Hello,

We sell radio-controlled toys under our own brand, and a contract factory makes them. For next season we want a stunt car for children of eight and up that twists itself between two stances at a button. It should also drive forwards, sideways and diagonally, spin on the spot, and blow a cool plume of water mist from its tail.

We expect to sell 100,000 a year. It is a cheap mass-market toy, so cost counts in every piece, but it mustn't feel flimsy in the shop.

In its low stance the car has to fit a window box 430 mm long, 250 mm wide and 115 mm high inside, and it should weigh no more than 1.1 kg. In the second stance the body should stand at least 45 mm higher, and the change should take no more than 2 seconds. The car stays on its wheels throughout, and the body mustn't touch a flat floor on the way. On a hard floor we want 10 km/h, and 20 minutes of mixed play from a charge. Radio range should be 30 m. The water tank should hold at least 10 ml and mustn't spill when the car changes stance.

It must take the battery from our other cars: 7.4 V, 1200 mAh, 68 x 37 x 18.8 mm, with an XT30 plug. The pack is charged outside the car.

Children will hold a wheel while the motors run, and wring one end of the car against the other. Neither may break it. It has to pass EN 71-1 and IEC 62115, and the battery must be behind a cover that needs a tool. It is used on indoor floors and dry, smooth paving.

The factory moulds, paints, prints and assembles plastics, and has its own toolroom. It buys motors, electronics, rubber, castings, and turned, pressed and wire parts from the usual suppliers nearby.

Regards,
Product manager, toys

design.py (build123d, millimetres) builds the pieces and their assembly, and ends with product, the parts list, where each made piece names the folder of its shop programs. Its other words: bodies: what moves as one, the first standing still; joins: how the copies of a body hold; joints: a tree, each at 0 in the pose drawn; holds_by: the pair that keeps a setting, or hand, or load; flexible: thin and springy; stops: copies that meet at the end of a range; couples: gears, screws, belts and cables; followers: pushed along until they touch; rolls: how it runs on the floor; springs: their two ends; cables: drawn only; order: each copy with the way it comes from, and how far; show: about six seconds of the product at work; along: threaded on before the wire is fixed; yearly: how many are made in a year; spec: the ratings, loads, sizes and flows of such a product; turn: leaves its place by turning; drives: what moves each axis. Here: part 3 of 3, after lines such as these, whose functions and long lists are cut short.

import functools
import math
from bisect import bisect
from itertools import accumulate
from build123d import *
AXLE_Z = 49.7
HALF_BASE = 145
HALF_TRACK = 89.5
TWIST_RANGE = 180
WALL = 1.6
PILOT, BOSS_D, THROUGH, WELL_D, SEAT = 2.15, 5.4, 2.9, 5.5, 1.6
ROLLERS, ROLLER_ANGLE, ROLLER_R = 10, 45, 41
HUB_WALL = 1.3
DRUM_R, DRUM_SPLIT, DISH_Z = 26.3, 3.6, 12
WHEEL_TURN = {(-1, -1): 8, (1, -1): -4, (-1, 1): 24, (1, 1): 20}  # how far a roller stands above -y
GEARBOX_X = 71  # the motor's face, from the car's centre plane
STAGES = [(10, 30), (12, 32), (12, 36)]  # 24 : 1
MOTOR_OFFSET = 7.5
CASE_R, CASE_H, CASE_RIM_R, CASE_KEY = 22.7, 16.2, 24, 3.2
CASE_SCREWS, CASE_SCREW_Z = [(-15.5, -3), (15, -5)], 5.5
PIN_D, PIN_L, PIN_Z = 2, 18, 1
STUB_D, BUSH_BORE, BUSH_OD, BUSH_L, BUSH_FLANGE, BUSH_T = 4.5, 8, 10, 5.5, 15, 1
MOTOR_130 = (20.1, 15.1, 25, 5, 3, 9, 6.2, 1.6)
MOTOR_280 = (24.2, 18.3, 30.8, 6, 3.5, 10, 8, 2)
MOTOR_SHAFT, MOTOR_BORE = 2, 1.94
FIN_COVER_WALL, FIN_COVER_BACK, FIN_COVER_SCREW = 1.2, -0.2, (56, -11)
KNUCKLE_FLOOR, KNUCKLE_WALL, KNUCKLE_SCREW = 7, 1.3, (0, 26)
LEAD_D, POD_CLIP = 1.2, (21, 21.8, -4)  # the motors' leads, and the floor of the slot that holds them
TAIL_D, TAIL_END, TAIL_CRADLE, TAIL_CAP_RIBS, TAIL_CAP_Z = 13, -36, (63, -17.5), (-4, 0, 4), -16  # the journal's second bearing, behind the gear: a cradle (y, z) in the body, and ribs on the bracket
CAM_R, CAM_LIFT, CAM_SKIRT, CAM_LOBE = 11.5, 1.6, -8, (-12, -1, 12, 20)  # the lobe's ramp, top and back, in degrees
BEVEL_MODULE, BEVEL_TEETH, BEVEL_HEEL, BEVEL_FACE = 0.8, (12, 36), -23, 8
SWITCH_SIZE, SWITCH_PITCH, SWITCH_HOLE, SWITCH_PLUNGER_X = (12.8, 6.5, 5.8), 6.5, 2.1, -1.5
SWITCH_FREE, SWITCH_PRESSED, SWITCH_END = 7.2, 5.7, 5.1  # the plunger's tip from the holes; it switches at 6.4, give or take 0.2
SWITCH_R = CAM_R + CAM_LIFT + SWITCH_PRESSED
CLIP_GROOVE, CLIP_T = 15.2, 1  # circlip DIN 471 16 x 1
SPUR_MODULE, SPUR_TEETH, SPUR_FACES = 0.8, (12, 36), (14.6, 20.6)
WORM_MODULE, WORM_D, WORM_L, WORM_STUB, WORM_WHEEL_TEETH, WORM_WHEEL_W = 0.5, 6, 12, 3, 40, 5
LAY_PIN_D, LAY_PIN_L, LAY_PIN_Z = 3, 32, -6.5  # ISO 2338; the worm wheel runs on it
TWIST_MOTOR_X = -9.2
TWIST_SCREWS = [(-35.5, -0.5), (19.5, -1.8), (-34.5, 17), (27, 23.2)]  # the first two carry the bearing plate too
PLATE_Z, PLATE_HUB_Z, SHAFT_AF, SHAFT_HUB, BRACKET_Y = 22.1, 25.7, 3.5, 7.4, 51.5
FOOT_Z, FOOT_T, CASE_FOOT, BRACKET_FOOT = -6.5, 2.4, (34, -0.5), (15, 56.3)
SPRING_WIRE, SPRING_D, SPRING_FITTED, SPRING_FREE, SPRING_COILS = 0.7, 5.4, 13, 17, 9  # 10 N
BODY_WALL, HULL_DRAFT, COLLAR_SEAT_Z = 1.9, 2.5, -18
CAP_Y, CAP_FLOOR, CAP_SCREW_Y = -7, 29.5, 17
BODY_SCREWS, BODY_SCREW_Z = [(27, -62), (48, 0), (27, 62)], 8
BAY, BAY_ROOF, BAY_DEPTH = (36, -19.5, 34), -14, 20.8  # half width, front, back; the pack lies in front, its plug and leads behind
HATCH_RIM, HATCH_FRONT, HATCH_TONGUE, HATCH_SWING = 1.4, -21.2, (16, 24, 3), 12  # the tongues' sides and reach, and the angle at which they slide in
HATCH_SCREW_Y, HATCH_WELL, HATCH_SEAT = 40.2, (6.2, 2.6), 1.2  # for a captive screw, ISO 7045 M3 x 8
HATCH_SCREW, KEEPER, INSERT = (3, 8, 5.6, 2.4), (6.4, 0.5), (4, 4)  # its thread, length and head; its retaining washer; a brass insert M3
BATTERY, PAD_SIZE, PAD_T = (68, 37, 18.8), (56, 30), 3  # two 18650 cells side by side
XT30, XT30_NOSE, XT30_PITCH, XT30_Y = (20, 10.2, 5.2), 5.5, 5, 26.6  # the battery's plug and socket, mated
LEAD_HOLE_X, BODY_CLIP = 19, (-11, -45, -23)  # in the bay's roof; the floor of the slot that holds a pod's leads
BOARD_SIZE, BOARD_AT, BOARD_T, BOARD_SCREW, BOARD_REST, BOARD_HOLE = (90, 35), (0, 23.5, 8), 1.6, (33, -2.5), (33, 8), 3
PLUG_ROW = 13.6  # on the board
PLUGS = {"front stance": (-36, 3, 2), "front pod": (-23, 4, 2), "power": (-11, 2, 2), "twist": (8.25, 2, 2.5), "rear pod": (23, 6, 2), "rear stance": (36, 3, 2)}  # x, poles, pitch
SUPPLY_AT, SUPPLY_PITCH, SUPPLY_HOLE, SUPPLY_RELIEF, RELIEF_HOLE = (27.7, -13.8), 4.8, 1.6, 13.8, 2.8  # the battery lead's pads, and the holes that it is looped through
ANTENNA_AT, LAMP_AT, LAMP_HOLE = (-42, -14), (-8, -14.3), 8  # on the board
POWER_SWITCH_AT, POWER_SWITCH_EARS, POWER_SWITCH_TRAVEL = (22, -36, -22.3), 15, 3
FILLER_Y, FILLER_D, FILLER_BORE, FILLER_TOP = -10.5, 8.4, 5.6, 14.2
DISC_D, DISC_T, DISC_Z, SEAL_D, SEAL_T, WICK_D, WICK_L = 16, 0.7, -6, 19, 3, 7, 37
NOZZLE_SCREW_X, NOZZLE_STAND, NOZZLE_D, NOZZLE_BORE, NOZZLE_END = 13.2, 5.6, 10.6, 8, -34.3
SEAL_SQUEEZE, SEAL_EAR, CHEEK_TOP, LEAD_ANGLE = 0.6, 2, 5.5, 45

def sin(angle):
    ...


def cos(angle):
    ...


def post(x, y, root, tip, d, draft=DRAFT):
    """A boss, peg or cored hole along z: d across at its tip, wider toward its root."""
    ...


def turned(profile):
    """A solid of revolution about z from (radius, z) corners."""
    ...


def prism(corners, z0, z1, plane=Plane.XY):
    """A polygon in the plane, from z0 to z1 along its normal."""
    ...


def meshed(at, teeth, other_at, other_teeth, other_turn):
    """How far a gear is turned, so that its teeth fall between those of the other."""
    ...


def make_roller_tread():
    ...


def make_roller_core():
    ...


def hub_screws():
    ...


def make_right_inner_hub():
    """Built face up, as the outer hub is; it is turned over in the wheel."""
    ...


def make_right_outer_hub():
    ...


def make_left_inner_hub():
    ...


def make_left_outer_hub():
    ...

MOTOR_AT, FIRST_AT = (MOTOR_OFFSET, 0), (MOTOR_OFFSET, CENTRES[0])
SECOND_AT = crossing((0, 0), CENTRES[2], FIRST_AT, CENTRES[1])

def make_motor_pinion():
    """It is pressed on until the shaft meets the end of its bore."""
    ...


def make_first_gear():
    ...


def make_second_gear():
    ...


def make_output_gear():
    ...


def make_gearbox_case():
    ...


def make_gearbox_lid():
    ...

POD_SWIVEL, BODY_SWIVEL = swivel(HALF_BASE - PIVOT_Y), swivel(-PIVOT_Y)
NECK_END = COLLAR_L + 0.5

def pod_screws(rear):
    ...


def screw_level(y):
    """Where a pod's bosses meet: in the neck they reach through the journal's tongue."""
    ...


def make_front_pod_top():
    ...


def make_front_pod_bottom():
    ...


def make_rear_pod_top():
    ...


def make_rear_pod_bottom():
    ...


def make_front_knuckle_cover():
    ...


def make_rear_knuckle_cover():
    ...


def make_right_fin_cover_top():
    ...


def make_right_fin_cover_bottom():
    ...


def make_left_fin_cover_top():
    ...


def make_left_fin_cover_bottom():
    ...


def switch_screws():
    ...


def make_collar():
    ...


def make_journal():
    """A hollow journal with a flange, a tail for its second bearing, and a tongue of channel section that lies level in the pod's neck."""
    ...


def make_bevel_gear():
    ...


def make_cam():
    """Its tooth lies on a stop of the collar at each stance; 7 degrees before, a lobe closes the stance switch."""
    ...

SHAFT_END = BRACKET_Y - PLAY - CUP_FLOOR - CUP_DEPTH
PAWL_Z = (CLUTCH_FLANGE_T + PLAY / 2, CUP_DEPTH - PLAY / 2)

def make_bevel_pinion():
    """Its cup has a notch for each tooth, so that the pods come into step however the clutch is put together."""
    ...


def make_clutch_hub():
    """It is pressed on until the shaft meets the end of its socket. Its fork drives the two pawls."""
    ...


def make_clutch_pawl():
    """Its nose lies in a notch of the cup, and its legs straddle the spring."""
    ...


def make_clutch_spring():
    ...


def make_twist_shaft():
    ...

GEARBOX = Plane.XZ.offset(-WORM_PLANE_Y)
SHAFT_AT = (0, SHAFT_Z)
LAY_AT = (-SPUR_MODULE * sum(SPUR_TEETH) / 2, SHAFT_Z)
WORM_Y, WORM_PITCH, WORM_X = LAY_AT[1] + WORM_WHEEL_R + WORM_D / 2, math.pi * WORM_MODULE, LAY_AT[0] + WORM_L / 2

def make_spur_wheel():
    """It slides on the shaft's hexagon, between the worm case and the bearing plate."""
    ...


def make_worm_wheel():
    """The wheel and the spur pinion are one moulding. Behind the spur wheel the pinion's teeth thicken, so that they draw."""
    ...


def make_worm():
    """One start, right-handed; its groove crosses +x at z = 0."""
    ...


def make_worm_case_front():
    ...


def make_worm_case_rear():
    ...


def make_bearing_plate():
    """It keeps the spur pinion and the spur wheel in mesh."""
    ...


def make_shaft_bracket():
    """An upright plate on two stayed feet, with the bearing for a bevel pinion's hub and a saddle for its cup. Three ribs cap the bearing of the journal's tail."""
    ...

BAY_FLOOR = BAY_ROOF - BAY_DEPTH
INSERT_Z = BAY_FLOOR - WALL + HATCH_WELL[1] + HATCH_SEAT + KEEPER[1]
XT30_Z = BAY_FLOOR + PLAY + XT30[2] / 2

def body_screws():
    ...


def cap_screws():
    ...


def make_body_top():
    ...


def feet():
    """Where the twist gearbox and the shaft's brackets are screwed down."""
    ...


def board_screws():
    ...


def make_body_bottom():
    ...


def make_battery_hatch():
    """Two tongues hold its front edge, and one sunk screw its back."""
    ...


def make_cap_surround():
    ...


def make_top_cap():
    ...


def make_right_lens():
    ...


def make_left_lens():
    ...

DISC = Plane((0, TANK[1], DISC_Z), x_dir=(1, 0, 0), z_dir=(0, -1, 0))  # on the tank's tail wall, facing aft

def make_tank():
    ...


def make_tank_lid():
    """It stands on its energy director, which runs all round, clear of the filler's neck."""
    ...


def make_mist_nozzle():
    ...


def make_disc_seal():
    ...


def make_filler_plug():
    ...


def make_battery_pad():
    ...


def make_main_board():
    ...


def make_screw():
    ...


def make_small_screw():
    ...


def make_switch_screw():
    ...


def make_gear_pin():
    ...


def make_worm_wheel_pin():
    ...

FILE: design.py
def make_hatch_screw():
    d, length, head, high = HATCH_SCREW
    with BuildPart() as screw:
        add(turned([(0, -length), (d / 2 - 0.35, -length), (d / 2, 0.35 - length), (d / 2, 0), (head / 2, 0), (head / 2, 0.45 * high), (0.4 * head, 0.8 * high), (head / 3.5, high), (0, high)]))
        with Locations((0, 0, high)):
            for angle in (0, 90):
                Box(0.55 * head, 0.2 * d, high, rotation=(0, 0, angle), mode=Mode.SUBTRACT)
    return screw.part


def make_retaining_washer():
    """It grips the screw's thread, and keeps the screw in the hatch."""
    with BuildPart() as washer:
        Cylinder(KEEPER[0] / 2, KEEPER[1], align=(Align.CENTER, Align.CENTER, Align.MAX))
        Hole((HATCH_SCREW[0] - 0.08) / 2)
    return washer.part


def make_hatch_insert():
    with BuildPart() as insert:
        Cylinder(INSERT[0] / 2, INSERT[1], align=(Align.CENTER, Align.CENTER, Align.MAX))
        Hole(HATCH_SCREW[0] / 2)
    return insert.part


def make_output_bush():
    r, bore, end = BUSH_OD / 2, BUSH_BORE / 2, BUSH_T - BUSH_L
    with BuildPart() as bush:
        add(turned([(bore, end), (r - 0.45, end), (r, end + 0.8), (r, 0), (BUSH_FLANGE / 2, 0), (BUSH_FLANGE / 2, BUSH_T), (bore + 0.3, BUSH_T), (bore, BUSH_T - 0.3)]))
    return bush.part


def motor_can(can, flats, length, cap, tabs, shaft, boss, boss_h):
    with BuildPart() as motor:
        for less, top, long in ((0, 0, length - cap), (1, cap - length, cap)):  # the drawn can, and the plastic end cap
            with BuildSketch(Plane.XY.offset(top)):
                Circle((can - less) / 2)
                Rectangle(can + 1, flats - less, mode=Mode.INTERSECT)
            extrude(amount=-long)
        fillet(motor.faces().sort_by(Axis.Z)[-1].edges(), 0.9)
        add([post(0, 0, 0, boss_h, boss, 0), post(0, 0, -length, -length - tabs / 2, boss, 0)])
        Cylinder(MOTOR_SHAFT / 2 + 0.02, 2 * boss_h + 2, mode=Mode.SUBTRACT)
        with Locations((-can * 0.33, 0, -length), (can * 0.33, 0, -length)):
            Box(0.4, can * 0.1, tabs, align=(Align.CENTER, Align.CENTER, Align.MAX))  # terminals
    return motor.part


def motor_shaft(can, flats, length, cap, tabs, shaft, boss, boss_h):
    with BuildPart() as rotor:
        add(post(0, 0, -boss_h - 0.9, shaft, MOTOR_SHAFT, 0))
        chamfer(rotor.edges().group_by(Axis.Z)[-1], 0.2)
    return rotor.part


def make_wheel_motor():
    return motor_can(*MOTOR_130)


def make_wheel_motor_shaft():
    return motor_shaft(*MOTOR_130)


def make_twist_motor():
    return motor_can(*MOTOR_280)


def make_twist_motor_shaft():
    return motor_shaft(*MOTOR_280)


def make_circlip():
    inner, lug, gap = CLIP_GROOVE / 2, 3.7, 3.3
    with BuildPart() as ring:
        with BuildSketch():
            with Locations((0, 0.44)):
                Circle(inner + 1.76)
            with Locations((0, -0.6 * inner)):
                Rectangle(gap + 6.8, inner + lug, align=(Align.CENTER, Align.MAX))
            Circle(inner + lug, mode=Mode.INTERSECT)
            Circle(inner, mode=Mode.SUBTRACT)
            Rectangle(gap, inner + 2 * lug, align=(Align.CENTER, Align.MAX), mode=Mode.SUBTRACT)
            with Locations((-3.35, -9), (3.35, -9)):
                Circle(0.85, mode=Mode.SUBTRACT)  # for the pliers
        extrude(amount=CLIP_T)
    return ring.part


def make_stance_switch():
    length, high, thick = SWITCH_SIZE
    with BuildPart() as case:
        with Locations((0, high / 2 - 1.5, thick / 2)):
            Box(length, high, thick)
        chamfer(case.edges().filter_by(Axis.Z), 0.4)
        with GridLocations(SWITCH_PITCH, 0, 2, 1):
            Hole(SWITCH_HOLE / 2)
        with Locations(Location((SWITCH_PLUNGER_X, high - 2.8, thick / 2), (90, 0, 0))):
            Cylinder(0.85, 3, mode=Mode.SUBTRACT)  # the plunger's guide
        with Locations(*[(x, -3.25, thick / 2) for x in (-5.08, 0, 5.08)]):
            Box(0.5, 3.5, 1.2)  # terminals
    return case.part


def make_stance_plunger():
    with BuildPart() as plunger:
        with Locations(Location((SWITCH_PLUNGER_X, SWITCH_FREE - 1.4, SWITCH_SIZE[2] / 2), (90, 0, 0))):
            Cylinder(0.8, 2.8)
        fillet(plunger.edges().group_by(Axis.Y)[-1], 0.3)
    return plunger.part


def make_power_switch():
    """Its plate lies on z = 0, with the lever below."""
    with BuildPart() as case:
        with BuildSketch():
            RectangleRounded(POWER_SWITCH_EARS + 4.6, 5.7, 1)
            with GridLocations(POWER_SWITCH_EARS, 0, 2, 1):
                Circle(1.15, mode=Mode.SUBTRACT)
        extrude(amount=0.5)
        Box(10.4, 5.7, 5, align=(Align.CENTER, Align.CENTER, Align.MIN))
        Box(3.1 + POWER_SWITCH_TRAVEL, 3.1, 3, align=(Align.CENTER, Align.CENTER, Align.MIN), mode=Mode.SUBTRACT)
        with Locations(*[(x, 0, 5) for x in (-3, 0, 3)]):
            Box(0.4, 1.5, 3, align=(Align.CENTER, Align.CENTER, Align.MIN))  # solder tags
    return case.part


def make_power_lever():
    with BuildPart() as lever:
        with Locations((-POWER_SWITCH_TRAVEL / 2, 0, 2.95)):
            Box(3, 3, 13.5, align=(Align.CENTER, Align.CENTER, Align.MAX))
    return lever.part


def make_battery():
    length, width, high = BATTERY
    with BuildPart() as pack:
        with BuildSketch(Plane.YZ):
            SlotOverall(width, high)
        extrude(amount=length / 2, both=True)
    return pack.part


def xt30(x0, x1, less=0.0):
    """A length of an XT30's section, along x. Two cut corners key it."""
    y, z, key = XT30[1] / 2 - less, XT30[2] / 2 - less, 1.5 - less / 2
    return prism([(-y, -z), (y - key, -z), (y, key - z), (y, z - key), (y - key, z), (-y, z)], x0, x1, Plane.YZ)


def xt30_contacts(x0, x1, d):
    return [Solid.make_cylinder(d / 2, x1 - x0, Plane.YZ.shift_origin((0, way * XT30_PITCH / 2, 0)).offset(x0)) for way in (1, -1)]


def make_battery_socket():
    """The car's half, on a flying lead: two pins in a shroud that opens toward -x."""
    mouth, back = -XT30_NOSE / 2, XT30[0] / 2
    with BuildPart() as socket:
        add(xt30(mouth, back))
        add(xt30(mouth, -mouth, 0.7), mode=Mode.SUBTRACT)
        add(xt30_contacts(mouth + 1, back, 2))
    return socket.part


def make_battery_plug():
    mouth = -XT30_NOSE / 2
    with BuildPart() as plug:
        add([xt30(-XT30[0] / 2, mouth), xt30(mouth, -mouth - 0.1, 0.75)])
        add(xt30_contacts(mouth + 0.5, -mouth, 2), mode=Mode.SUBTRACT)
    return plug.part


def make_mist_disc():
    with BuildPart() as disc:
        Cylinder(DISC_D / 2, DISC_T)
    return disc.part


def make_wick():
    with BuildPart() as wick:
        Cylinder(WICK_D / 2, WICK_L, align=(Align.CENTER, Align.CENTER, Align.MAX))
    return wick.part


# Places. Pods, swivels and switches are listed front first; wheels and their drives in the order of CORNERS.
CORNERS = list(WHEEL_TURN)
BODY = Pos(0, 0, AXLE_Z)
ENDS = [BODY, BODY * Rot(0, 0, 180)]
PODS = [end * Pos(0, -HALF_BASE, 0) for end in ENDS]
SWIVELS = [end * BODY_SWIVEL.location for end in ENDS]
OVER = Rot(180, 0, 0)

HANDS = [-sx * sy for sx, sy in CORNERS]
WHEELS = [Plane((sx * HALF_TRACK, sy * HALF_BASE, AXLE_Z), x_dir=(0, -cos(a), sin(a)), z_dir=(sx, 0, 0)).location for (sx, sy), a in WHEEL_TURN.items()]
RIGHT_WHEELS, LEFT_WHEELS = ([wheel for wheel, hand in zip(WHEELS, HANDS) if hand == wanted] for wanted in (1, -1))
ROLLER_PLACES = [wheel * Rot(0, 0, k * 360 / ROLLERS) * Pos(ROLLER_R, 0, 0) * Rot(-hand * ROLLER_ANGLE, 0, 0) for wheel, hand in zip(WHEELS, HANDS) for k in range(ROLLERS)]
DRIVES = [Plane((sx * GEARBOX_X, sy * HALF_BASE, AXLE_Z), x_dir=(0, -sy, 0), z_dir=(sx, 0, 0)).location for sx, sy in CORNERS]
MOTORS = [drive * Pos(*MOTOR_AT) * Rot(0, 0, 90) for drive in DRIVES]


def gear_train(drive, wheel):
    """The places of motor pinion, first, second and output gear, each turned into mesh with the next."""
    way = (drive.inverse() * wheel).x_axis.direction
    axes, turns = [MOTOR_AT, FIRST_AT, SECOND_AT, (0, 0)], [math.degrees(math.atan2(way.Y, way.X))]
    for k in (2, 1, 0):
        turns.insert(0, meshed(axes[k], STAGES[k][0], axes[k + 1], STAGES[k][1], turns[0]))
    return [drive * Pos(*at) * Rot(0, 0, turn) for at, turn in zip(axes, turns)]


PINIONS, FIRST_GEARS, SECOND_GEARS, OUTPUT_GEARS = zip(*map(gear_train, DRIVES, WHEELS))

TWIST_BOX = BODY * GEARBOX.location
TWIST_SHAFT = BODY * Plane.XZ.location * Pos(*SHAFT_AT)
CLUTCHES = [end * Plane.XZ.offset(SHAFT_END).location * Pos(*SHAFT_AT) for end in ENDS]
SPRINGS = [clutch * Pos(-SPRING_FITTED / 2, 0, sum(PAWL_Z) / 2) * Rot(0, 90, 0) for clutch in CLUTCHES]
LAY_TURN = meshed(LAY_AT, SPUR_TEETH[0], SHAFT_AT, SPUR_TEETH[1], 0)
WORM_WHEEL = TWIST_BOX * Pos(*LAY_AT) * Rot(0, 0, LAY_TURN)
WORM_TURN = -360 * WORM_L / 2 / WORM_PITCH - (LAY_TURN - 90) * WORM_WHEEL_TEETH
WORM = TWIST_BOX * Plane((WORM_X, WORM_Y, 0), x_dir=(0, -1, 0), z_dir=(-1, 0, 0)).location * Rot(0, 0, WORM_TURN)
TWIST_MOTOR = TWIST_BOX * Plane((TWIST_MOTOR_X, WORM_Y, 0), x_dir=(0, 0, 1), z_dir=(-1, 0, 0)).location
CAMS = [SWIVELS[0], SWIVELS[1] * Rot(0, 0, 180)]  # the pods turn opposite ways: the tooth is down in front, and up at the rear
SWITCHES = [place * Pos(SWITCH_R, SWITCH_PLUNGER_X, CAM_SKIRT) * Rot(0, 0, 90) * Rot(0, 180, 0) for place in SWIVELS]
PLUNGER_IN = SWITCH_FREE - SWITCH_PRESSED
MIST = PODS[1] * DISC.location
POWER_SWITCH = BODY * Pos(*POWER_SWITCH_AT)
BOARD = BODY * Pos(*BOARD_AT)
CONNECTOR = BODY * Pos(0, XT30_Y, XT30_Z)
PACK = BODY * Pos(0, 0, BAY_ROOF - BATTERY[2] / 2)
HATCH_INSERT = BODY * Pos(0, HATCH_SCREW_Y, INSERT_Z)
HATCH = BODY * Pos(0, 0, BAY_FLOOR)

SCREWS = {
    **{("hub", k): [wheel * OVER * Pos(x, y, HUB_WALL - DRUM_SPLIT) for x, y in hub_screws()] for k, wheel in enumerate(WHEELS)},
    **{("axle", k): [wheel * Pos(0, 0, DISH_Z + HUB_WALL)] for k, wheel in enumerate(WHEELS)},
    **{("gearbox", k): [drive * Pos(x, y, CASE_SCREW_Z - SEAT) * OVER for x, y in CASE_SCREWS] for k, drive in enumerate(DRIVES)},
    **{("fins", k, way): [pod * Pos(way * FIN_COVER_SCREW[0], FIN_COVER_SCREW[1], -SEAT) * OVER] for k, pod in enumerate(PODS) for way in (1, -1)},
    **{("pod", k): [pod * Pos(x, y, screw_level(y) - SEAT) * OVER for x, y in pod_screws(k)] for k, pod in enumerate(PODS)},
    **{("knuckle", k): [pod * Pos(*KNUCKLE_SCREW, KNUCKLE_FLOOR - 1.4) * OVER] for k, pod in enumerate(PODS)},
    "worm case": [TWIST_BOX * Pos(x, y, -WALL) * OVER for x, y in TWIST_SCREWS],
    "bearing plate": [TWIST_BOX * Pos(x, y, PLATE_Z + WALL) for x, y in TWIST_SCREWS[:2]],
    "feet": [BODY * Pos(x, y, FOOT_Z + FOOT_T) for x, y in feet()],
    "board": [BODY * Pos(x, y, BOARD_AT[2] + BOARD_T) for x, y in board_screws()],
    "cap": [BODY * Pos(x, y, CAP_FLOOR - BODY_WALL * 0.85) * OVER for x, y in cap_screws()],
    "body": [BODY * Pos(x, y, BODY_SCREW_Z - SEAT) * OVER for x, y in body_screws()],
}
SMALL_SCREWS = [*(MIST * Pos(way * NOZZLE_SCREW_X, 0, NOZZLE_STAND + WALL) for way in (1, -1)), *(POWER_SWITCH * Pos(way * POWER_SWITCH_EARS / 2, 0, 0.5) for way in (1, -1))]
SWITCH_SCREWS = [place * Pos(x, y, CAM_SKIRT - SWITCH_SIZE[2]) * OVER for place in SWIVELS for x, y in switch_screws()]

if __name__ == "__main__":
    tread, core, screw, small_screw = make_roller_tread(), make_roller_core(), make_screw(), make_small_screw()
    right_inner_hub, right_outer_hub, left_inner_hub, left_outer_hub = make_right_inner_hub(), make_right_outer_hub(), make_left_inner_hub(), make_left_outer_hub()
    gearbox_case, gearbox_lid, gear_pin, output_bush = make_gearbox_case(), make_gearbox_lid(), make_gear_pin(), make_output_bush()
    motor_pinion, first_gear, second_gear, output_gear = make_motor_pinion(), make_first_gear(), make_second_gear(), make_output_gear()
    wheel_motor, wheel_motor_shaft = make_wheel_motor(), make_wheel_motor_shaft()
    right_fins_top, right_fins_bottom, left_fins_top, left_fins_bottom = make_right_fin_cover_top(), make_right_fin_cover_bottom(), make_left_fin_cover_top(), make_left_fin_cover_bottom()
    collar, journal, cam, bevel_gear, bevel_pinion, circlip = make_collar(), make_journal(), make_cam(), make_bevel_gear(), make_bevel_pinion(), make_circlip()

    stance_switch, stance_plunger, switch_screw, shaft_bracket = make_stance_switch(), make_stance_plunger(), make_switch_screw(), make_shaft_bracket()
    clutch_hub, clutch_pawl, clutch_spring = make_clutch_hub(), make_clutch_pawl(), make_clutch_spring()
    assembly = Compound(children=[
        BODY * make_body_bottom(),  # Body bottom-1
        BODY * make_body_top(),  # Body top-1
        BODY * make_cap_surround(),  # Cap surround-1
        BODY * make_top_cap(),  # Top cap-1
        BODY * make_right_lens(),  # Right lens-1
        BODY * make_left_lens(),  # Left lens-1
        HATCH * make_battery_hatch(),  # Battery hatch-1
        HATCH * make_battery_pad(),  # Battery pad-1
        HATCH_INSERT * OVER * make_hatch_insert(),  # Hatch insert-1
        HATCH_INSERT * make_retaining_washer(),  # Retaining washer-1
        HATCH_INSERT * Pos(0, 0, -KEEPER[1] - HATCH_SEAT) * OVER * make_hatch_screw(),  # Hatch screw-1
        PACK * make_battery(),  # Battery-1
        CONNECTOR * make_battery_plug(),  # Battery plug-1
        CONNECTOR * make_battery_socket(),  # Battery socket-1
        BOARD * make_main_board(),  # Main board-1
        POWER_SWITCH * make_power_switch(),  # Power switch-1
        POWER_SWITCH * make_power_lever(),  # Power lever-1
        TWIST_BOX * make_worm_case_rear(),  # Worm case rear-1
        TWIST_BOX * make_worm_case_front(),  # Worm case front-1
        TWIST_BOX * make_bearing_plate(),  # Bearing plate-1
        *[end * Plane.XZ.location * shaft_bracket for end in ENDS],  # Shaft bracket
        TWIST_MOTOR * make_twist_motor(),  # Twist motor-1
        TWIST_MOTOR * make_twist_motor_shaft(),  # Twist motor shaft-1
        WORM * make_worm(),  # Worm-1
        WORM_WHEEL * make_worm_wheel(),  # Worm wheel-1
        TWIST_BOX * Pos(*LAY_AT, LAY_PIN_Z) * make_worm_wheel_pin(),  # Worm wheel pin-1
        TWIST_SHAFT * make_twist_shaft(),  # Twist shaft-1
        TWIST_BOX * Pos(*SHAFT_AT) * make_spur_wheel(),  # Spur wheel-1
        *[place * clutch_hub for place in CLUTCHES],  # Clutch hub
        *[place * Rot(0, 0, turn) * Pos(0, 0, PAWL_Z[0]) * clutch_pawl for place in CLUTCHES for turn in (0, 180)],  # Clutch pawl
        *[place * clutch_spring for place in SPRINGS],  # Clutch spring
        *[place * bevel_pinion for place in CLUTCHES],  # Bevel pinion
        *[place * collar for place in SWIVELS],  # Collar
        *[place * journal for place in SWIVELS],  # Journal
        *[place * cam for place in CAMS],  # Cam
        *[place * bevel_gear for place in SWIVELS],  # Bevel gear
        *[place * Pos(0, 0, BEVEL_HEEL - 0.1 - CLIP_T) * circlip for place in SWIVELS],  # Circlip
        *[place * stance_switch for place in SWITCHES],  # Stance switch
        *[place * Pos(0, -PLUNGER_IN, 0) * stance_plunger for place in SWITCHES],  # Stance plunger
        PODS[0] * make_front_pod_bottom(),  # Front pod bottom-1
        PODS[0] * make_front_pod_top(),  # Front pod top-1
        PODS[0] * make_front_knuckle_cover(),  # Front knuckle cover-1
        PODS[1] * make_rear_pod_bottom(),  # Rear pod bottom-1
        PODS[1] * make_rear_pod_top(),  # Rear pod top-1
        PODS[1] * make_rear_knuckle_cover(),  # Rear knuckle cover-1
        *[pod * right_fins_top for pod in PODS],  # Right fin cover top
        *[pod * right_fins_bottom for pod in PODS],  # Right fin cover bottom
        *[pod * left_fins_top for pod in PODS],  # Left fin cover top
        *[pod * left_fins_bottom for pod in PODS],  # Left fin cover bottom
        PODS[1] * make_tank(),  # Tank-1
        PODS[1] * make_tank_lid(),  # Tank lid-1
        PODS[1] * Pos(0, FILLER_Y, FILLER_TOP) * Rot(0, 0, 180) * make_filler_plug(),  # Filler plug-1
        MIST * Pos(0, 0, (SEAL_T - DISC_T) / 2) * make_wick(),  # Wick-1
        MIST * Pos(0, 0, SEAL_T / 2) * make_disc_seal(),  # Disc seal-1
        MIST * Pos(0, 0, SEAL_T / 2) * make_mist_disc(),  # Mist disc-1
        MIST * make_mist_nozzle(),  # Mist nozzle-1
        *[place * gearbox_case for place in DRIVES],  # Gearbox case
        *[place * gearbox_lid for place in DRIVES],  # Gearbox lid
        *[place * Pos(0, 0, CASE_H) * OVER * output_bush for place in DRIVES],  # Output bush
        *[place * Pos(x, y, PIN_Z) * gear_pin for place in DRIVES for x, y in (FIRST_AT, SECOND_AT)],  # Gear pin
        *[place * wheel_motor for place in MOTORS],  # Wheel motor
        *[place * wheel_motor_shaft for place in MOTORS],  # Wheel motor shaft
        *[place * motor_pinion for place in PINIONS],  # Motor pinion
        *[place * first_gear for place in FIRST_GEARS],  # First gear
        *[place * second_gear for place in SECOND_GEARS],  # Second gear
        *[place * output_gear for place in OUTPUT_GEARS],  # Output gear
        *[place * OVER * right_inner_hub for place in RIGHT_WHEELS],  # Right inner hub
        *[place * right_outer_hub for place in RIGHT_WHEELS],  # Right outer hub
        *[place * OVER * left_inner_hub for place in LEFT_WHEELS],  # Left inner hub
        *[place * left_outer_hub for place in LEFT_WHEELS],  # Left outer hub
        *[place * core for place in ROLLER_PLACES],  # Roller core
        *[place * tread for place in ROLLER_PLACES],  # Roller tread
        *[place * screw for places in SCREWS.values() for place in places],  # Screw
        *[place * small_screw for place in SMALL_SCREWS],  # Small screw
        *[place * switch_screw for place in SWITCH_SCREWS],  # Switch screw
    ])

POD_NAMES, CORNER_NAMES = ["front", "rear"], ["front left", "front right", "rear left", "rear right"]
UP, DOWN, AHEAD, ASTERN = [0, 0, 1], [0, 0, -1], [0, -1, 0], [0, 1, 0]
SILVER, BLUE, TEAL, SMOKE = "silver paint", "#1d4a68 plastic", "#62c3cf plastic", "#69686d plastic"
BLACK, WHITE, ACETAL = "black plastic", "white plastic", "acetal (POM)"


def made(material, finish, *names):
    return {name: {"folder": name.lower().replace(" ", "_"), "material": material, "finish": finish} for name in names}


def copies(number, *names):
    """The copy of each piece that belongs to a pod or corner, counted from 0."""
    return [f"{name}-{number + 1}" for name in names]


def screws(*groups):
    uses = [use for use, places in SCREWS.items() for _ in places]
    return [f"Screw-{k + 1}" for k, use in enumerate(uses) if use in groups]


def hubs(k):
    hand = "Right" if HANDS[k] > 0 else "Left"
    return copies(k // 2, f"{hand} inner hub", f"{hand} outer hub")


def rollers(k):
    return range(k * ROLLERS, (k + 1) * ROLLERS)


def gear_pins(k):
    return copies(2 * k, "Gear pin") + copies(2 * k + 1, "Gear pin")


def fin_covers(k, way):
    hand = "Right" if way > 0 else "Left"
    return copies(k, f"{hand} fin cover bottom", f"{hand} fin cover top")


def pod_shells(k):
    end = POD_NAMES[k].title()
    return [f"{end} pod bottom-1", f"{end} pod top-1", f"{end} knuckle cover-1"]


def axis_of(place, way=1):
    return list(place.z_axis.direction * way)


def hinge(name, on, place, **more):
    return {"name": name, "type": "hinge", "on": on, "moves": name, "at": list(place.position), "axis": axis_of(place), **more}


def couple(follows, drive, ratio, between):
    return {"follows": follows, "drive": drive, "ratio": ratio, "between": between}


def put(what, way=None, travel=40):
    return {"put": [what] if isinstance(what, str) else what, **({"from": way, "travel": travel} if way else {})}


def swung_in(what, *moves):
    return {"put": [what], "path": [list(move) for move in moves]}


def group(name, *steps):
    return {"group": name, "steps": list(steps)}


def wheel_steps(k):
    """A nest round the inner hub keeps the rollers at their angle until the outer hub is on."""
    out, back, (inner, outer) = axis_of(WHEELS[k]), axis_of(WHEELS[k], -1), hubs(k)
    steps = [group(f"roller {n + 1}", put(copies(n, "Roller core")), put(copies(n, "Roller tread"), axis_of(ROLLER_PLACES[n]))) for n in rollers(k)]
    return [*steps, group(f"{CORNER_NAMES[k]} wheel", put(inner), *(swung_in(f"@roller {n + 1}", WHEELS[k].z_axis.direction * 6, ROLLER_PLACES[n].x_axis.direction * 25) for n in rollers(k)), put(outer, out), put(screws(("hub", k)), back))]


def drive_steps(k):
    name, out, back = CORNER_NAMES[k], axis_of(DRIVES[k]), axis_of(DRIVES[k], -1)
    return [
        group(f"{name} motor", put(copies(k, "Wheel motor", "Wheel motor shaft")), put(copies(k, "Motor pinion"), out, 12)),
        group(f"{name} lid", put(copies(k, "Gearbox lid")), put(copies(k, "Output bush"), back, 20)),
        group(f"{name} drive", put(copies(k, "Gearbox case")), put(gear_pins(k), out, 20), *(put(gear, out, 25) for gear in copies(k, "First gear", "Second gear", "Output gear")),
              put(f"@{name} lid", out), put(screws(("gearbox", k)), back, 15), put(f"@{name} motor", back, 15)),
    ]


def pod_steps(k):
    name, (bottom, top, knuckle), back = POD_NAMES[k], pod_shells(k), axis_of(SWIVELS[k], -1)
    inside = [f"@{name} left drive", f"@{name} right drive", f"@{name} fins 1", f"@{name} fins 2", *copies(k, "Journal")] + ["@mist unit"] * k
    return [
        *(group(f"{name} fins {n}", put(fin_covers(k, way)[1]), put(fin_covers(k, way)[0], DOWN, 20), put(screws(("fins", k, way)), DOWN, 20)) for n, way in ((1, 1), (2, -1))),
        group(f"{name} pod top", put(top), put(knuckle, UP, 20), put(screws(("knuckle", k)), DOWN, 20)),
        group(f"{name} pod", put(bottom), *(put(unit, UP, 60) for unit in inside), put(f"@{name} pod top", UP, 60), put(screws(("pod", k)), DOWN),
              *(put(piece, back) for piece in copies(k, "Collar", "Cam")), put(copies(k, "Stance switch", "Stance plunger"), back, 25), put(copies(2 * k, "Switch screw") + copies(2 * k + 1, "Switch screw"), back, 25),
              put(copies(k, "Bevel gear"), back, 15), put(copies(k, "Circlip"), back, 6)),
    ]


def clutch_steps(k):
    """The pawls are pinched together over their spring, and stay in the cup by its force."""
    name, out, back = POD_NAMES[k], axis_of(CLUTCHES[k]), axis_of(CLUTCHES[k], -1)
    pawls = copies(2 * k, "Clutch pawl") + copies(2 * k + 1, "Clutch pawl")
    return [group(f"{name} clutch", put(copies(k, "Bevel pinion")), put(pawls, back, 12), put(copies(k, "Clutch spring"), back, 12), put(copies(k, "Shaft bracket"), out, 20))]


def via(body, place, at, way=None):
    """A point of a lead, and its heading there, given in the coordinates of place."""
    heading = [list((Location(place.position).inverse() * place * Pos(Vector(way).normalized())).position)] if way else []
    return [body, list((place * Pos(*at)).position), *heading]


def lead(pole, *through, d=LEAD_D):
    return {"d": d, "finish": ("black rubber", "red rubber")[pole], "through": list(through)}


def to_plug(name, pin, *way):
    """Through the body, and down into a plug on the board, from whichever side the way ends on."""
    x, poles, pitch = PLUGS[name]
    x, side = x + (pin - (poles - 1) / 2) * pitch, math.copysign(4, way[-1][1] - BOARD_AT[1] - PLUG_ROW)
    over = [via("body", BOARD, (x, PLUG_ROW + side, BOARD_T + 11.5), (0, -side, 0)), *(via("body", BOARD, (x, PLUG_ROW, BOARD_T + z), DOWN) for z in (7.5, 6))]
    return [*(via("body", BODY, at) for at in way), *over]


def through_journal(k, x, y, layer):
    """Between the tongue's cheeks and along the bore, where the twist only wrings the leads; then under the bracket and into the body's clip."""
    body, (clip_x, clip_y, floor) = f"{POD_NAMES[k]} twist", BODY_CLIP
    return [via(body, PODS[k], (1.2 * x, 28, 0.6 - y), ASTERN), via(body, PODS[k], (1.2 * x, 45, 4.4 - y)), via(body, SWIVELS[k], (-x, y, NECK_END), DOWN),
            via("body", SWIVELS[k], (-x, y, TAIL_END), DOWN), via("body", ENDS[k], (x - 1, -50 + 0.4 * x, -22.3 - y)),
            via("body", ENDS[k], (clip_x, clip_y, floor + (layer + 0.6) * LEAD_D), (-1, 0, 0))]


def over_rear_edge(pin):
    """From the rear clip, up behind the board."""
    return [(17 + 1.3 * pin, 44.6, -17 + 0.4 * pin), (19 + 1.6 * pin, 44.3, -4), (18 + 2 * pin, 44.3, 15)]


def wheel_lead(k, pole):
    (sx, sy), end, up, pin = CORNERS[k], k // 2, 2 * pole - 1, 2 * (k % 2) + pole
    hand, body, tab, (clip_x, clip_y, floor) = -sx * sy, f"{POD_NAMES[k // 2]} twist", MOTOR_130[0] * 0.33, POD_CLIP
    in_pod = [via(body, PODS[end], (hand * (GEARBOX_X - MOTOR_130[2] - MOTOR_130[4]), MOTOR_OFFSET, up * tab), (-hand, 0, 0)), via(body, PODS[end], (hand * 32, 16, 2.5 * up - 1.5))]
    in_pod += [via(body, PODS[end], (hand * x, clip_y, z), (-hand, 0, 0)) for x, z in ((clip_x, floor + (pole + 0.6) * LEAD_D), (8, 0.6 + 0.7 * up))]
    rise = LEAD_D * pin
    in_body = [(-21, -43.5, rise - 21), (-35, -33, rise - 13), (-41, -20, rise - 4), (-41, -8, rise + 5), (-36, 7, rise + 15), (2 * pin - 28, 23, 21)] if sy < 0 else over_rear_edge(pin)
    return lead(pole, *in_pod, *through_journal(end, hand * 2, -up * 0.7, pin), *to_plug(f"{POD_NAMES[end]} pod", pin, *in_body))


def mist_lead(pole):
    side, at, pin = 0.9 * (pole - 0.5), MIST * Rot(0, 0, LEAD_ANGLE), 4 + pole
    in_pod = [via("rear twist", at, (r, side, 2.2), (1, 0, 0)) for r in (DISC_D / 2 - 1, SEAL_D / 2 + 1.5)]
    in_pod += [via("rear twist", PODS[1], (x, y, z + side)) for x, y, z in ((14, -19, 4), (18.2, -12, 3.5), (18.4, 4, 2), (18, 19.5, 2), (7, 22, 2.6))]
    return lead(pole, *in_pod, *through_journal(1, 0, -2 * side, pin), *to_plug("rear pod", pin, *over_rear_edge(pin)), d=0.7)


def stance_lead(k, pole):
    start = [via("body", SWITCHES[k], (-5.08 * pole, -4.3, z), UP) for z in (SWITCH_SIZE[2] / 2 + 0.6, 7)]
    start += [via("body", ENDS[k], (x, y, z - 1.2 * pole)) for x, y, z in ((-20.4, -64, -12.5), (-21.5, -54, -13))]
    front = [(-32, -42, -10 - pole), (-43, -27, -7 - pole), (-43, -14, 4 - pole), (-41, -3, 14 - pole), (-38.5, 10, 17.5 - pole), (2 * pole - 38, 25, 21)]
    return lead(pole, *start, *to_plug(f"{POD_NAMES[k]} stance", pole, *(front, [(30 + pole, 45.5, -6), (34 + 2 * pole, 44, 14)])[k]), d=0.9)


def twist_lead(pole):
    tab = (MOTOR_280[0] * 0.33 * (1 - 2 * pole), 0, -MOTOR_280[2] - MOTOR_280[4])
    way = [(32, -11, 18), (33, 1, 20)] * (1 - pole) + [(30 - 2 * pole, 7 - pole, 20.5), (12 - 2 * pole, 24, 21)]
    return lead(pole, via("body", TWIST_MOTOR, tab, DOWN), *to_plug("twist", 1 - pole, *way))


def power_lead(pole):
    way = [(28 - pole, -35.5, -9 - pole), (39, -28, -7 - pole), (41.5, -18, -1 - pole), (41.3, -7, 11 - pole), (34, 4, 23 - pole), (2 * pole - 6, 24, 23.5)]
    return lead(pole, via("body", POWER_SWITCH, (-3 * pole, 0, 8), UP), *to_plug("power", pole, *way), d=0.9)


def battery_leads(pole):
    """Each lies in a loop in the bay, so that plug and socket come out with the pack. The car's is looped through the board before it is soldered."""
    y, (x, at), half = XT30_PITCH * (0.5 - pole), SUPPLY_AT, XT30[0] / 2
    at += SUPPLY_PITCH * (1 - pole)
    start = via("body", PACK, (-16 - 3 * pole, BATTERY[1] / 2, 0), ASTERN)
    loop = [((-26, y, 14), (-1, 0, 0)), ((-33, y, 7), DOWN), ((-26, y, 0), (1, 0, 0)), ((-half, y, 0), (1, 0, 0))]
    pack = lead(pole, start, *(via("body", CONNECTOR, *point) for point in loop), d=2.2)
    loop = [((half, y, 0), (1, 0, 0)), ((27, y, -1), (1, 0, 0)), ((33.6, y, 5.6), UP), ((27, y, 12.2), (-1, 0, 0)), ((LEAD_HOLE_X, y, 19.5), UP)]
    arch = [((22, at + 6, -13),), ((34, at, -10), (1, 0, 0)), *(((x + SUPPLY_RELIEF, at, z), UP) for z in (-2, BOARD_T)), ((x + SUPPLY_RELIEF / 2, at, BOARD_T + SUPPLY_RELIEF / 2), (-1, 0, 0)), ((x, at, BOARD_T), DOWN)]
    return [pack, lead(pole, *(via("body", CONNECTOR, *point) for point in loop), *(via("body", BOARD, *point) for point in arch), d=2.2)]


CABLES = [
    *(wire for pole in (0, 1) for wire in (*(wheel_lead(k, pole) for k in range(len(CORNERS))), twist_lead(pole), mist_lead(pole), stance_lead(0, pole), stance_lead(1, pole), power_lead(pole), *battery_leads(pole))),
    lead(0, via("body", BOARD, (*ANTENNA_AT, BOARD_T), UP), via("body", BODY, (-43.5, 6, 19)), via("body", BODY, (-43.5, -13, 20)), d=0.9),  # a quarter-wave antenna
]
WHEEL_MOTOR, TWIST_MOTOR_NAME = (f"small brushed DC motor {size}, 7.4 V, {rpm} rpm, {amps} A stall, with knurled shaft and suppression capacitor" for size, rpm, amps in ((130, 19500, 1.6), (280, 11000, 3.2)))
MICROSWITCH, SLIDE_SWITCH = "long-stroke pin-plunger limit switch with solder tags, 12.8 x 6.5 x 5.8, 1 A 125 V", "slide switch with mounting ears 19.6 x 5.7, 0.5 A 50 V"
BEVEL_RATIO = BEVEL_TEETH[1] / BEVEL_TEETH[0]

product = {
    "name": "RC twisting stunt car",
    "yearly": 100000,
    "pieces": {
        **made("ABS", SILVER, "Body bottom", "Body top", "Battery hatch", "Right fin cover top", "Right fin cover bottom", "Left fin cover top", "Left fin cover bottom"),
        **made("ABS", BLUE, "Front pod bottom", "Front pod top", "Rear pod bottom", "Rear pod top", "Collar"),
        **made("ABS", TEAL, "Right inner hub", "Right outer hub", "Left inner hub", "Left outer hub"),
        **made("ABS", SMOKE, "Cap surround", "Front knuckle cover", "Rear knuckle cover"),
        **made("PC", "#4a484e plastic", "Top cap"),
        **made("PC", "#9b9ba0 plastic", "Right lens", "Left lens"),
        **made("ABS", BLACK, "Gearbox case", "Gearbox lid", "Worm case rear", "Worm case front", "Bearing plate", "Shaft bracket", "Mist nozzle"),
        **made("ABS", WHITE, "Tank", "Tank lid"),
        **made(ACETAL, WHITE, "Motor pinion", "Second gear", "Worm", "Spur wheel", "Clutch pawl", "Bevel gear", "Cam"),
        **made(ACETAL, BLACK, "Journal"),
        **made("PA6", WHITE, "First gear", "Output gear", "Worm wheel", "Clutch hub", "Bevel pinion"),
        **made("PP", WHITE, "Roller core"),
        **made("TPE", "#22384d plastic", "Roller tread"),
        **made("silicone", TEAL, "Filler plug"),
        **made("silicone", WHITE, "Disc seal"),
        **made("foam", BLACK, "Battery pad"),
        **made("free-cutting steel 11SMnPb30", "steel", "Twist shaft"),
        **made("spring steel", "steel", "Clutch spring"),
        **made("FR4", "green", "Main board"),
        "Screw": {"bought": "TAPPING 2.6x8"},
        "Small screw": {"bought": "TAPPING 2.2x6.5"},
        "Switch screw": {"bought": "TAPPING 2x10"},
        "Gear pin": {"bought": "ISO2338 2x18"},
        "Worm wheel pin": {"bought": "ISO2338 3x32"},
        "Hatch screw": {"bought": "ISO7045 M3x8"},
        "Hatch insert": {"bought": "INSERT M3x4"},
        "Retaining washer": {"bought": "retaining washer for captive screws M3, 6.4 x 0.5, nylon", "material": "PA6", "finish": WHITE, "grams": 0.02},
        "Circlip": {"bought": "shaft circlip DIN 471 16 x 1, groove 15.2 x 1.1", "material": "spring steel", "finish": "blackened steel", "grams": 0.76, "flexible": True},
        "Output bush": {"bought": "flanged plain bush 8 x 10 x 5.5, flange 15, plastic", "material": ACETAL, "finish": WHITE, "grams": 0.37},
        "Wheel motor": {"bought": WHEEL_MOTOR, "material": "steel", "finish": "zinc steel", "grams": 16.6},
        "Wheel motor shaft": {"bought": WHEEL_MOTOR, "material": "steel", "finish": "steel", "grams": 0.3},
        "Twist motor": {"bought": TWIST_MOTOR_NAME, "material": "steel", "finish": "zinc steel", "grams": 41.5},
        "Twist motor shaft": {"bought": TWIST_MOTOR_NAME, "material": "steel", "finish": "steel", "grams": 0.3},
        "Stance switch": {"bought": MICROSWITCH, "material": "PBT", "finish": BLACK, "grams": 0.7},
        "Stance plunger": {"bought": MICROSWITCH, "material": ACETAL, "finish": "red plastic", "grams": 0.01},
        "Power switch": {"bought": SLIDE_SWITCH, "material": "steel", "finish": "zinc steel", "grams": 0.8},
        "Power lever": {"bought": SLIDE_SWITCH, "material": ACETAL, "finish": BLACK, "grams": 0.15},
        "Battery": {"bought": "lithium-ion battery pack 2S 18650, 7.4 V 1200 mAh 10 C, with 12 A protection board, thermistor and leads", "material": "steel", "finish": "blue plastic", "grams": 72},
        "Battery plug": {"bought": "XT30 cable connector, female, keyed, 15 A", "material": "PA6", "finish": "yellow plastic", "grams": 0.8},
        "Battery socket": {"bought": "XT30 cable connector, male, keyed, 15 A", "material": "PA6", "finish": "yellow plastic", "grams": 0.8},
        "Mist disc": {"bought": "piezo mesh atomiser disc 16 mm, 110 kHz, 1.5 W", "material": "stainless steel 304", "finish": "steel", "grams": 0.6},
        "Wick": {"bought": "cotton humidifier wick 7 x 37", "material": "felt", "finish": "white", "grams": 0.3},
    },
    "bodies": {
        "body": ["Body bottom-1"],
        "power lever": ["Power lever-1"],
        "worm": ["Twist motor shaft-1", "Worm-1"],
        "worm wheel": ["Worm wheel-1"],
        "twist shaft": ["Twist shaft-1", "Spur wheel-1", *(copy for k in range(2) for copy in copies(k, "Clutch hub", "Clutch spring", "Bevel pinion")), *(f"Clutch pawl-{n + 1}" for n in range(4))],
        **{f"{name} plunger": copies(k, "Stance plunger") for k, name in enumerate(POD_NAMES)},
        **{f"{name} twist": [*pod_shells(k), *fin_covers(k, 1), *fin_covers(k, -1), *copies(k, "Journal", "Cam", "Bevel gear", "Circlip"), *screws(("pod", k), ("knuckle", k), ("fins", k, 1), ("fins", k, -1)),
                             *(copy for n in (2 * k, 2 * k + 1) for copy in (*copies(n, "Gearbox case", "Gearbox lid", "Output bush", "Wheel motor"), *gear_pins(n), *screws(("gearbox", n)))),
                             *[*copies(0, "Tank", "Tank lid", "Filler plug", "Wick", "Disc seal", "Mist disc", "Mist nozzle", "Small screw"), "Small screw-2"] * k] for k, name in enumerate(POD_NAMES)},
        **{f"{name} rotor": copies(k, "Wheel motor shaft", "Motor pinion") for k, name in enumerate(CORNER_NAMES)},
        **{f"{name} first gear": copies(k, "First gear") for k, name in enumerate(CORNER_NAMES)},
        **{f"{name} second gear": copies(k, "Second gear") for k, name in enumerate(CORNER_NAMES)},
        **{f"{name} wheel": [*hubs(k), *copies(k, "Output gear"), *screws(("hub", k), ("axle", k))] for k, name in enumerate(CORNER_NAMES)},
        **{f"roller {n + 1}": copies(n, "Roller core", "Roller tread") for n in range(len(ROLLER_PLACES))},
    },
    "joins": [
        *([*copies(n, "Roller tread", "Roller core"), "press"] for n in range(len(ROLLER_PLACES))),
        *([*copies(k, *pair), "press"] for k in range(len(CORNERS)) for pair in (("Motor pinion", "Wheel motor shaft"), ("Output bush", "Gearbox lid"))),
        *([pin, *copies(k, "Gearbox case"), "press"] for k in range(len(CORNERS)) for pin in gear_pins(k)),
        ["Clutch hub-1", "Twist shaft-1", "press"], ["Clutch hub-2", "Twist shaft-1", "press"],
        ["Worm-1", "Twist motor shaft-1", "press"], ["Worm wheel pin-1", "Worm case rear-1", "press"],
        ["Hatch insert-1", "Body bottom-1", "press"], ["Retaining washer-1", "Hatch screw-1", "press"],
        ["Right lens-1", "Body top-1", "glue"], ["Left lens-1", "Body top-1", "glue"],
        ["Tank lid-1", "Tank-1", "weld"], ["Filler plug-1", "Tank lid-1", "press"], ["Battery pad-1", "Battery hatch-1", "glue"],
    ],
    "joints": [
        *(hinge(f"{name} twist", "body", SWIVELS[k], range=sorted([0, TWIST_RANGE * (1 - 2 * k)])) for k, name in enumerate(POD_NAMES)),
        hinge("twist shaft", "body", TWIST_SHAFT), hinge("worm wheel", "body", WORM_WHEEL), hinge("worm", "body", WORM),
        *(hinge(f"{name} {part}", f"{POD_NAMES[k // 2]} twist", places[k]) for k, name in enumerate(CORNER_NAMES)
          for part, places in (("wheel", WHEELS), ("second gear", SECOND_GEARS), ("first gear", FIRST_GEARS), ("rotor", PINIONS))),
        *(hinge(f"roller {n + 1}", f"{CORNER_NAMES[n // ROLLERS]} wheel", place) for n, place in enumerate(ROLLER_PLACES)),
        *({"name": f"{name} plunger", "type": "slide", "on": "body", "moves": f"{name} plunger", "at": list((SWITCHES[k] * Pos(SWITCH_PLUNGER_X, SWITCH_PRESSED, SWITCH_SIZE[2] / 2)).position),
           "axis": list(-SWITCHES[k].y_axis.direction), "range": [-PLUNGER_IN, SWITCH_FREE - SWITCH_END - PLUNGER_IN]} for k, name in enumerate(POD_NAMES)),
        {"name": "power lever", "type": "slide", "on": "body", "moves": "power lever", "at": list(POWER_SWITCH.position), "axis": [1, 0, 0], "range": [0, POWER_SWITCH_TRAVEL], "holds_by": ["Power lever-1", "Power switch-1"]},
    ],
    "stops": [{"joint": f"{name} twist", "at": at * (1 - 2 * k), "between": copies(k, "Cam", "Collar")} for k, name in enumerate(POD_NAMES) for at in (0, TWIST_RANGE)],
    "couples": [
        couple("twist shaft", "front twist", -BEVEL_RATIO, ["Bevel pinion-1", "Bevel gear-1"]),
        couple("rear twist", "twist shaft", 1 / BEVEL_RATIO, ["Bevel gear-2", "Bevel pinion-2"]),
        couple("worm wheel", "twist shaft", -SPUR_TEETH[1] / SPUR_TEETH[0], ["Worm wheel-1", "Spur wheel-1"]),
        couple("worm", "worm wheel", -WORM_WHEEL_TEETH, ["Worm-1", "Worm wheel-1"]),
        *(couple(f"{name} {fast}", f"{name} {slow}", -wheel / pinion, copies(k, *pair)) for k, name in enumerate(CORNER_NAMES) for fast, slow, (pinion, wheel), pair in (
            ("second gear", "wheel", STAGES[2], ("Second gear", "Output gear")), ("first gear", "second gear", STAGES[1], ("First gear", "Second gear")), ("rotor", "first gear", STAGES[0], ("Motor pinion", "First gear")))),
    ],
    "followers": [{"joint": f"{name} plunger", "between": copies(k, "Stance plunger", "Cam"), "toward": -1} for k, name in enumerate(POD_NAMES)],
    "springs": [{"copy": f"Clutch spring-{k + 1}", "from": ["twist shaft", list(place.position)], "to": ["twist shaft", list((place * Pos(0, 0, SPRING_FITTED)).position)]} for k, place in enumerate(SPRINGS)],
    "drives": [
        # 6.1 mN m an ampere through 360 : 1 at 25 %: rated at 1 A, where it has this speed, and peak at its bridge's limit of 2.9 A
        {"joint": "front twist", "by": ["Twist motor-1", "Twist motor shaft-1"], "rated": 0.45, "peak": 1.5, "speed": 130, "brake": False},
        *({"joint": f"{name} wheel", "by": copies(k, "Wheel motor", "Wheel motor shaft"), "rated": 0.03, "peak": 0.1, "speed": 4800, "brake": False} for k, name in enumerate(CORNER_NAMES)),
    ],
    # Rails: the battery gives 7.4 V, about 2 A running and 10 A at most, through the XT30 (15 A), 18 AWG leads, a 10 A slow fuse and Q1, whose gate the slide switch works.
    # U1 makes 3.3 V, about 60 mA, for controller and radio.
    # Wheel motors: a half each of U4 (front) and U5 (rear), which chop at 1.7 A; a pair of 26 AWG leads, and the pod's plug (2 A a pole).
    # Twist motor: both halves of U6, which chop at 2.9 A; 24 AWG leads, and its own plug (3 A).
    # The controller reads each bridge's shunt, and turns off a motor that stands stalled for a second, in which it warms by 2 K.
    # The mist disc takes 1.5 W, 0.4 A of the rail, from Q2 and the tapped inductor L1, through the rear pod's plug; a shunt lets the controller find its resonance.
    # The stance switches go to inputs of the controller. It slows the twist when they close, and stops it when the current tells that the cams lie on their stops.
    # If only one closes, it runs on, and that pod's clutch slips until the other pod is in step. Only the two stance plugs are alike, and they may change places.
    # There are no brakes or encoders, and no stop button: loss of signal stops the motors.
    "cables": CABLES,
    "rolls": {"along": AHEAD, "wheels": [[f"{name} wheel", *(f"Roller tread-{n + 1}" for n in rollers(k))] for k, name in enumerate(CORNER_NAMES)]},
    "order": [
        *(step for k in range(len(CORNERS)) for step in wheel_steps(k) + drive_steps(k)),
        group("disc", put("Mist disc-1"), put("Disc seal-1", ASTERN, 6)),
        group("mist unit", put("Tank-1"), put("Tank lid-1", UP, 10), put("Wick-1", ASTERN, 45), put("@disc", ASTERN, 10), put("Mist nozzle-1", ASTERN, 10), put(["Small screw-1", "Small screw-2"], ASTERN, 20)),
        *pod_steps(0), *pod_steps(1),
        *clutch_steps(0), *clutch_steps(1),
        group("twist motor", put(["Twist motor-1", "Twist motor shaft-1"]), put("Worm-1", axis_of(WORM), 12)),
        group("twist shaft", put("Twist shaft-1"), put("Clutch hub-1", AHEAD, 12)),
        group("twist gearbox", put("Worm case rear-1"), put("Worm wheel pin-1", AHEAD, 10), put("Worm wheel-1", AHEAD, 35), put("@twist motor", AHEAD), put("Worm case front-1", AHEAD, 45), put(screws("worm case"), ASTERN, 15),
              put("Spur wheel-1", AHEAD, 20), put("Bearing plate-1", AHEAD, 15), put(screws("bearing plate"), AHEAD, 15), put("@twist shaft", AHEAD, 85), put("Clutch hub-2", ASTERN, 12),
              put("@front clutch", AHEAD, 15), put("@rear clutch", ASTERN, 15)),
        group("body top", put("Body top-1"), put(["Right lens-1", "Left lens-1"], UP, 15), put("Cap surround-1", UP, 10), put("Top cap-1", UP, 15), put(screws("cap"), DOWN, 15)),
        group("hatch", put("Battery hatch-1"), put("Battery pad-1", UP, 5)),
        group("connector", put("Battery socket-1"), put("Battery plug-1", [-1, 0, 0], 10)),
        put("Body bottom-1"), put("Hatch insert-1", DOWN, 15), put(["Power switch-1", "Power lever-1"], UP, 45), put(["Small screw-3", "Small screw-4"], UP),
        *(put(f"@{name} pod", UP, 60) for name in POD_NAMES),  # each with its cam on the stop; the first twist takes up what the mesh is out
        put("@twist gearbox", UP, 50), put(screws("feet"), UP), put("Main board-1", UP), put(screws("board"), UP),
        put("@body top", UP, 45), put(screws("body"), DOWN, 50),
        *(step for k, name in enumerate(CORNER_NAMES) for step in (put(f"@{name} wheel", axis_of(WHEELS[k])), put(screws(("axle", k)), axis_of(WHEELS[k]), 20))),
        put("Filler plug-1", UP, 10), put("Battery-1", DOWN, 30), put("@connector", DOWN, 12), put("Retaining washer-1", DOWN, 8),
        {**swung_in("@hatch", (0, 3 * cos(HATCH_SWING), -3 * sin(HATCH_SWING)), (0, 0, -10)), "turn": {"at": list((HATCH * Pos(0, HATCH_FRONT, -WALL)).position), "axis": [-1, 0, 0], "angle": HATCH_SWING}},
        put("Hatch screw-1", DOWN, 12),
    ],
    "show": [
        {"move": {"roll": 300}, "seconds": 1.5},
        {"move": {"front twist": TWIST_RANGE}, "seconds": 1.5},
        {"move": {"front twist": 0}, "seconds": 1.5},
        {"move": {"roll": 0}, "seconds": 1.5},
    ],
    "spec": {"size": [220, 390, None], "volts": 7.4, "grams": 900},
}
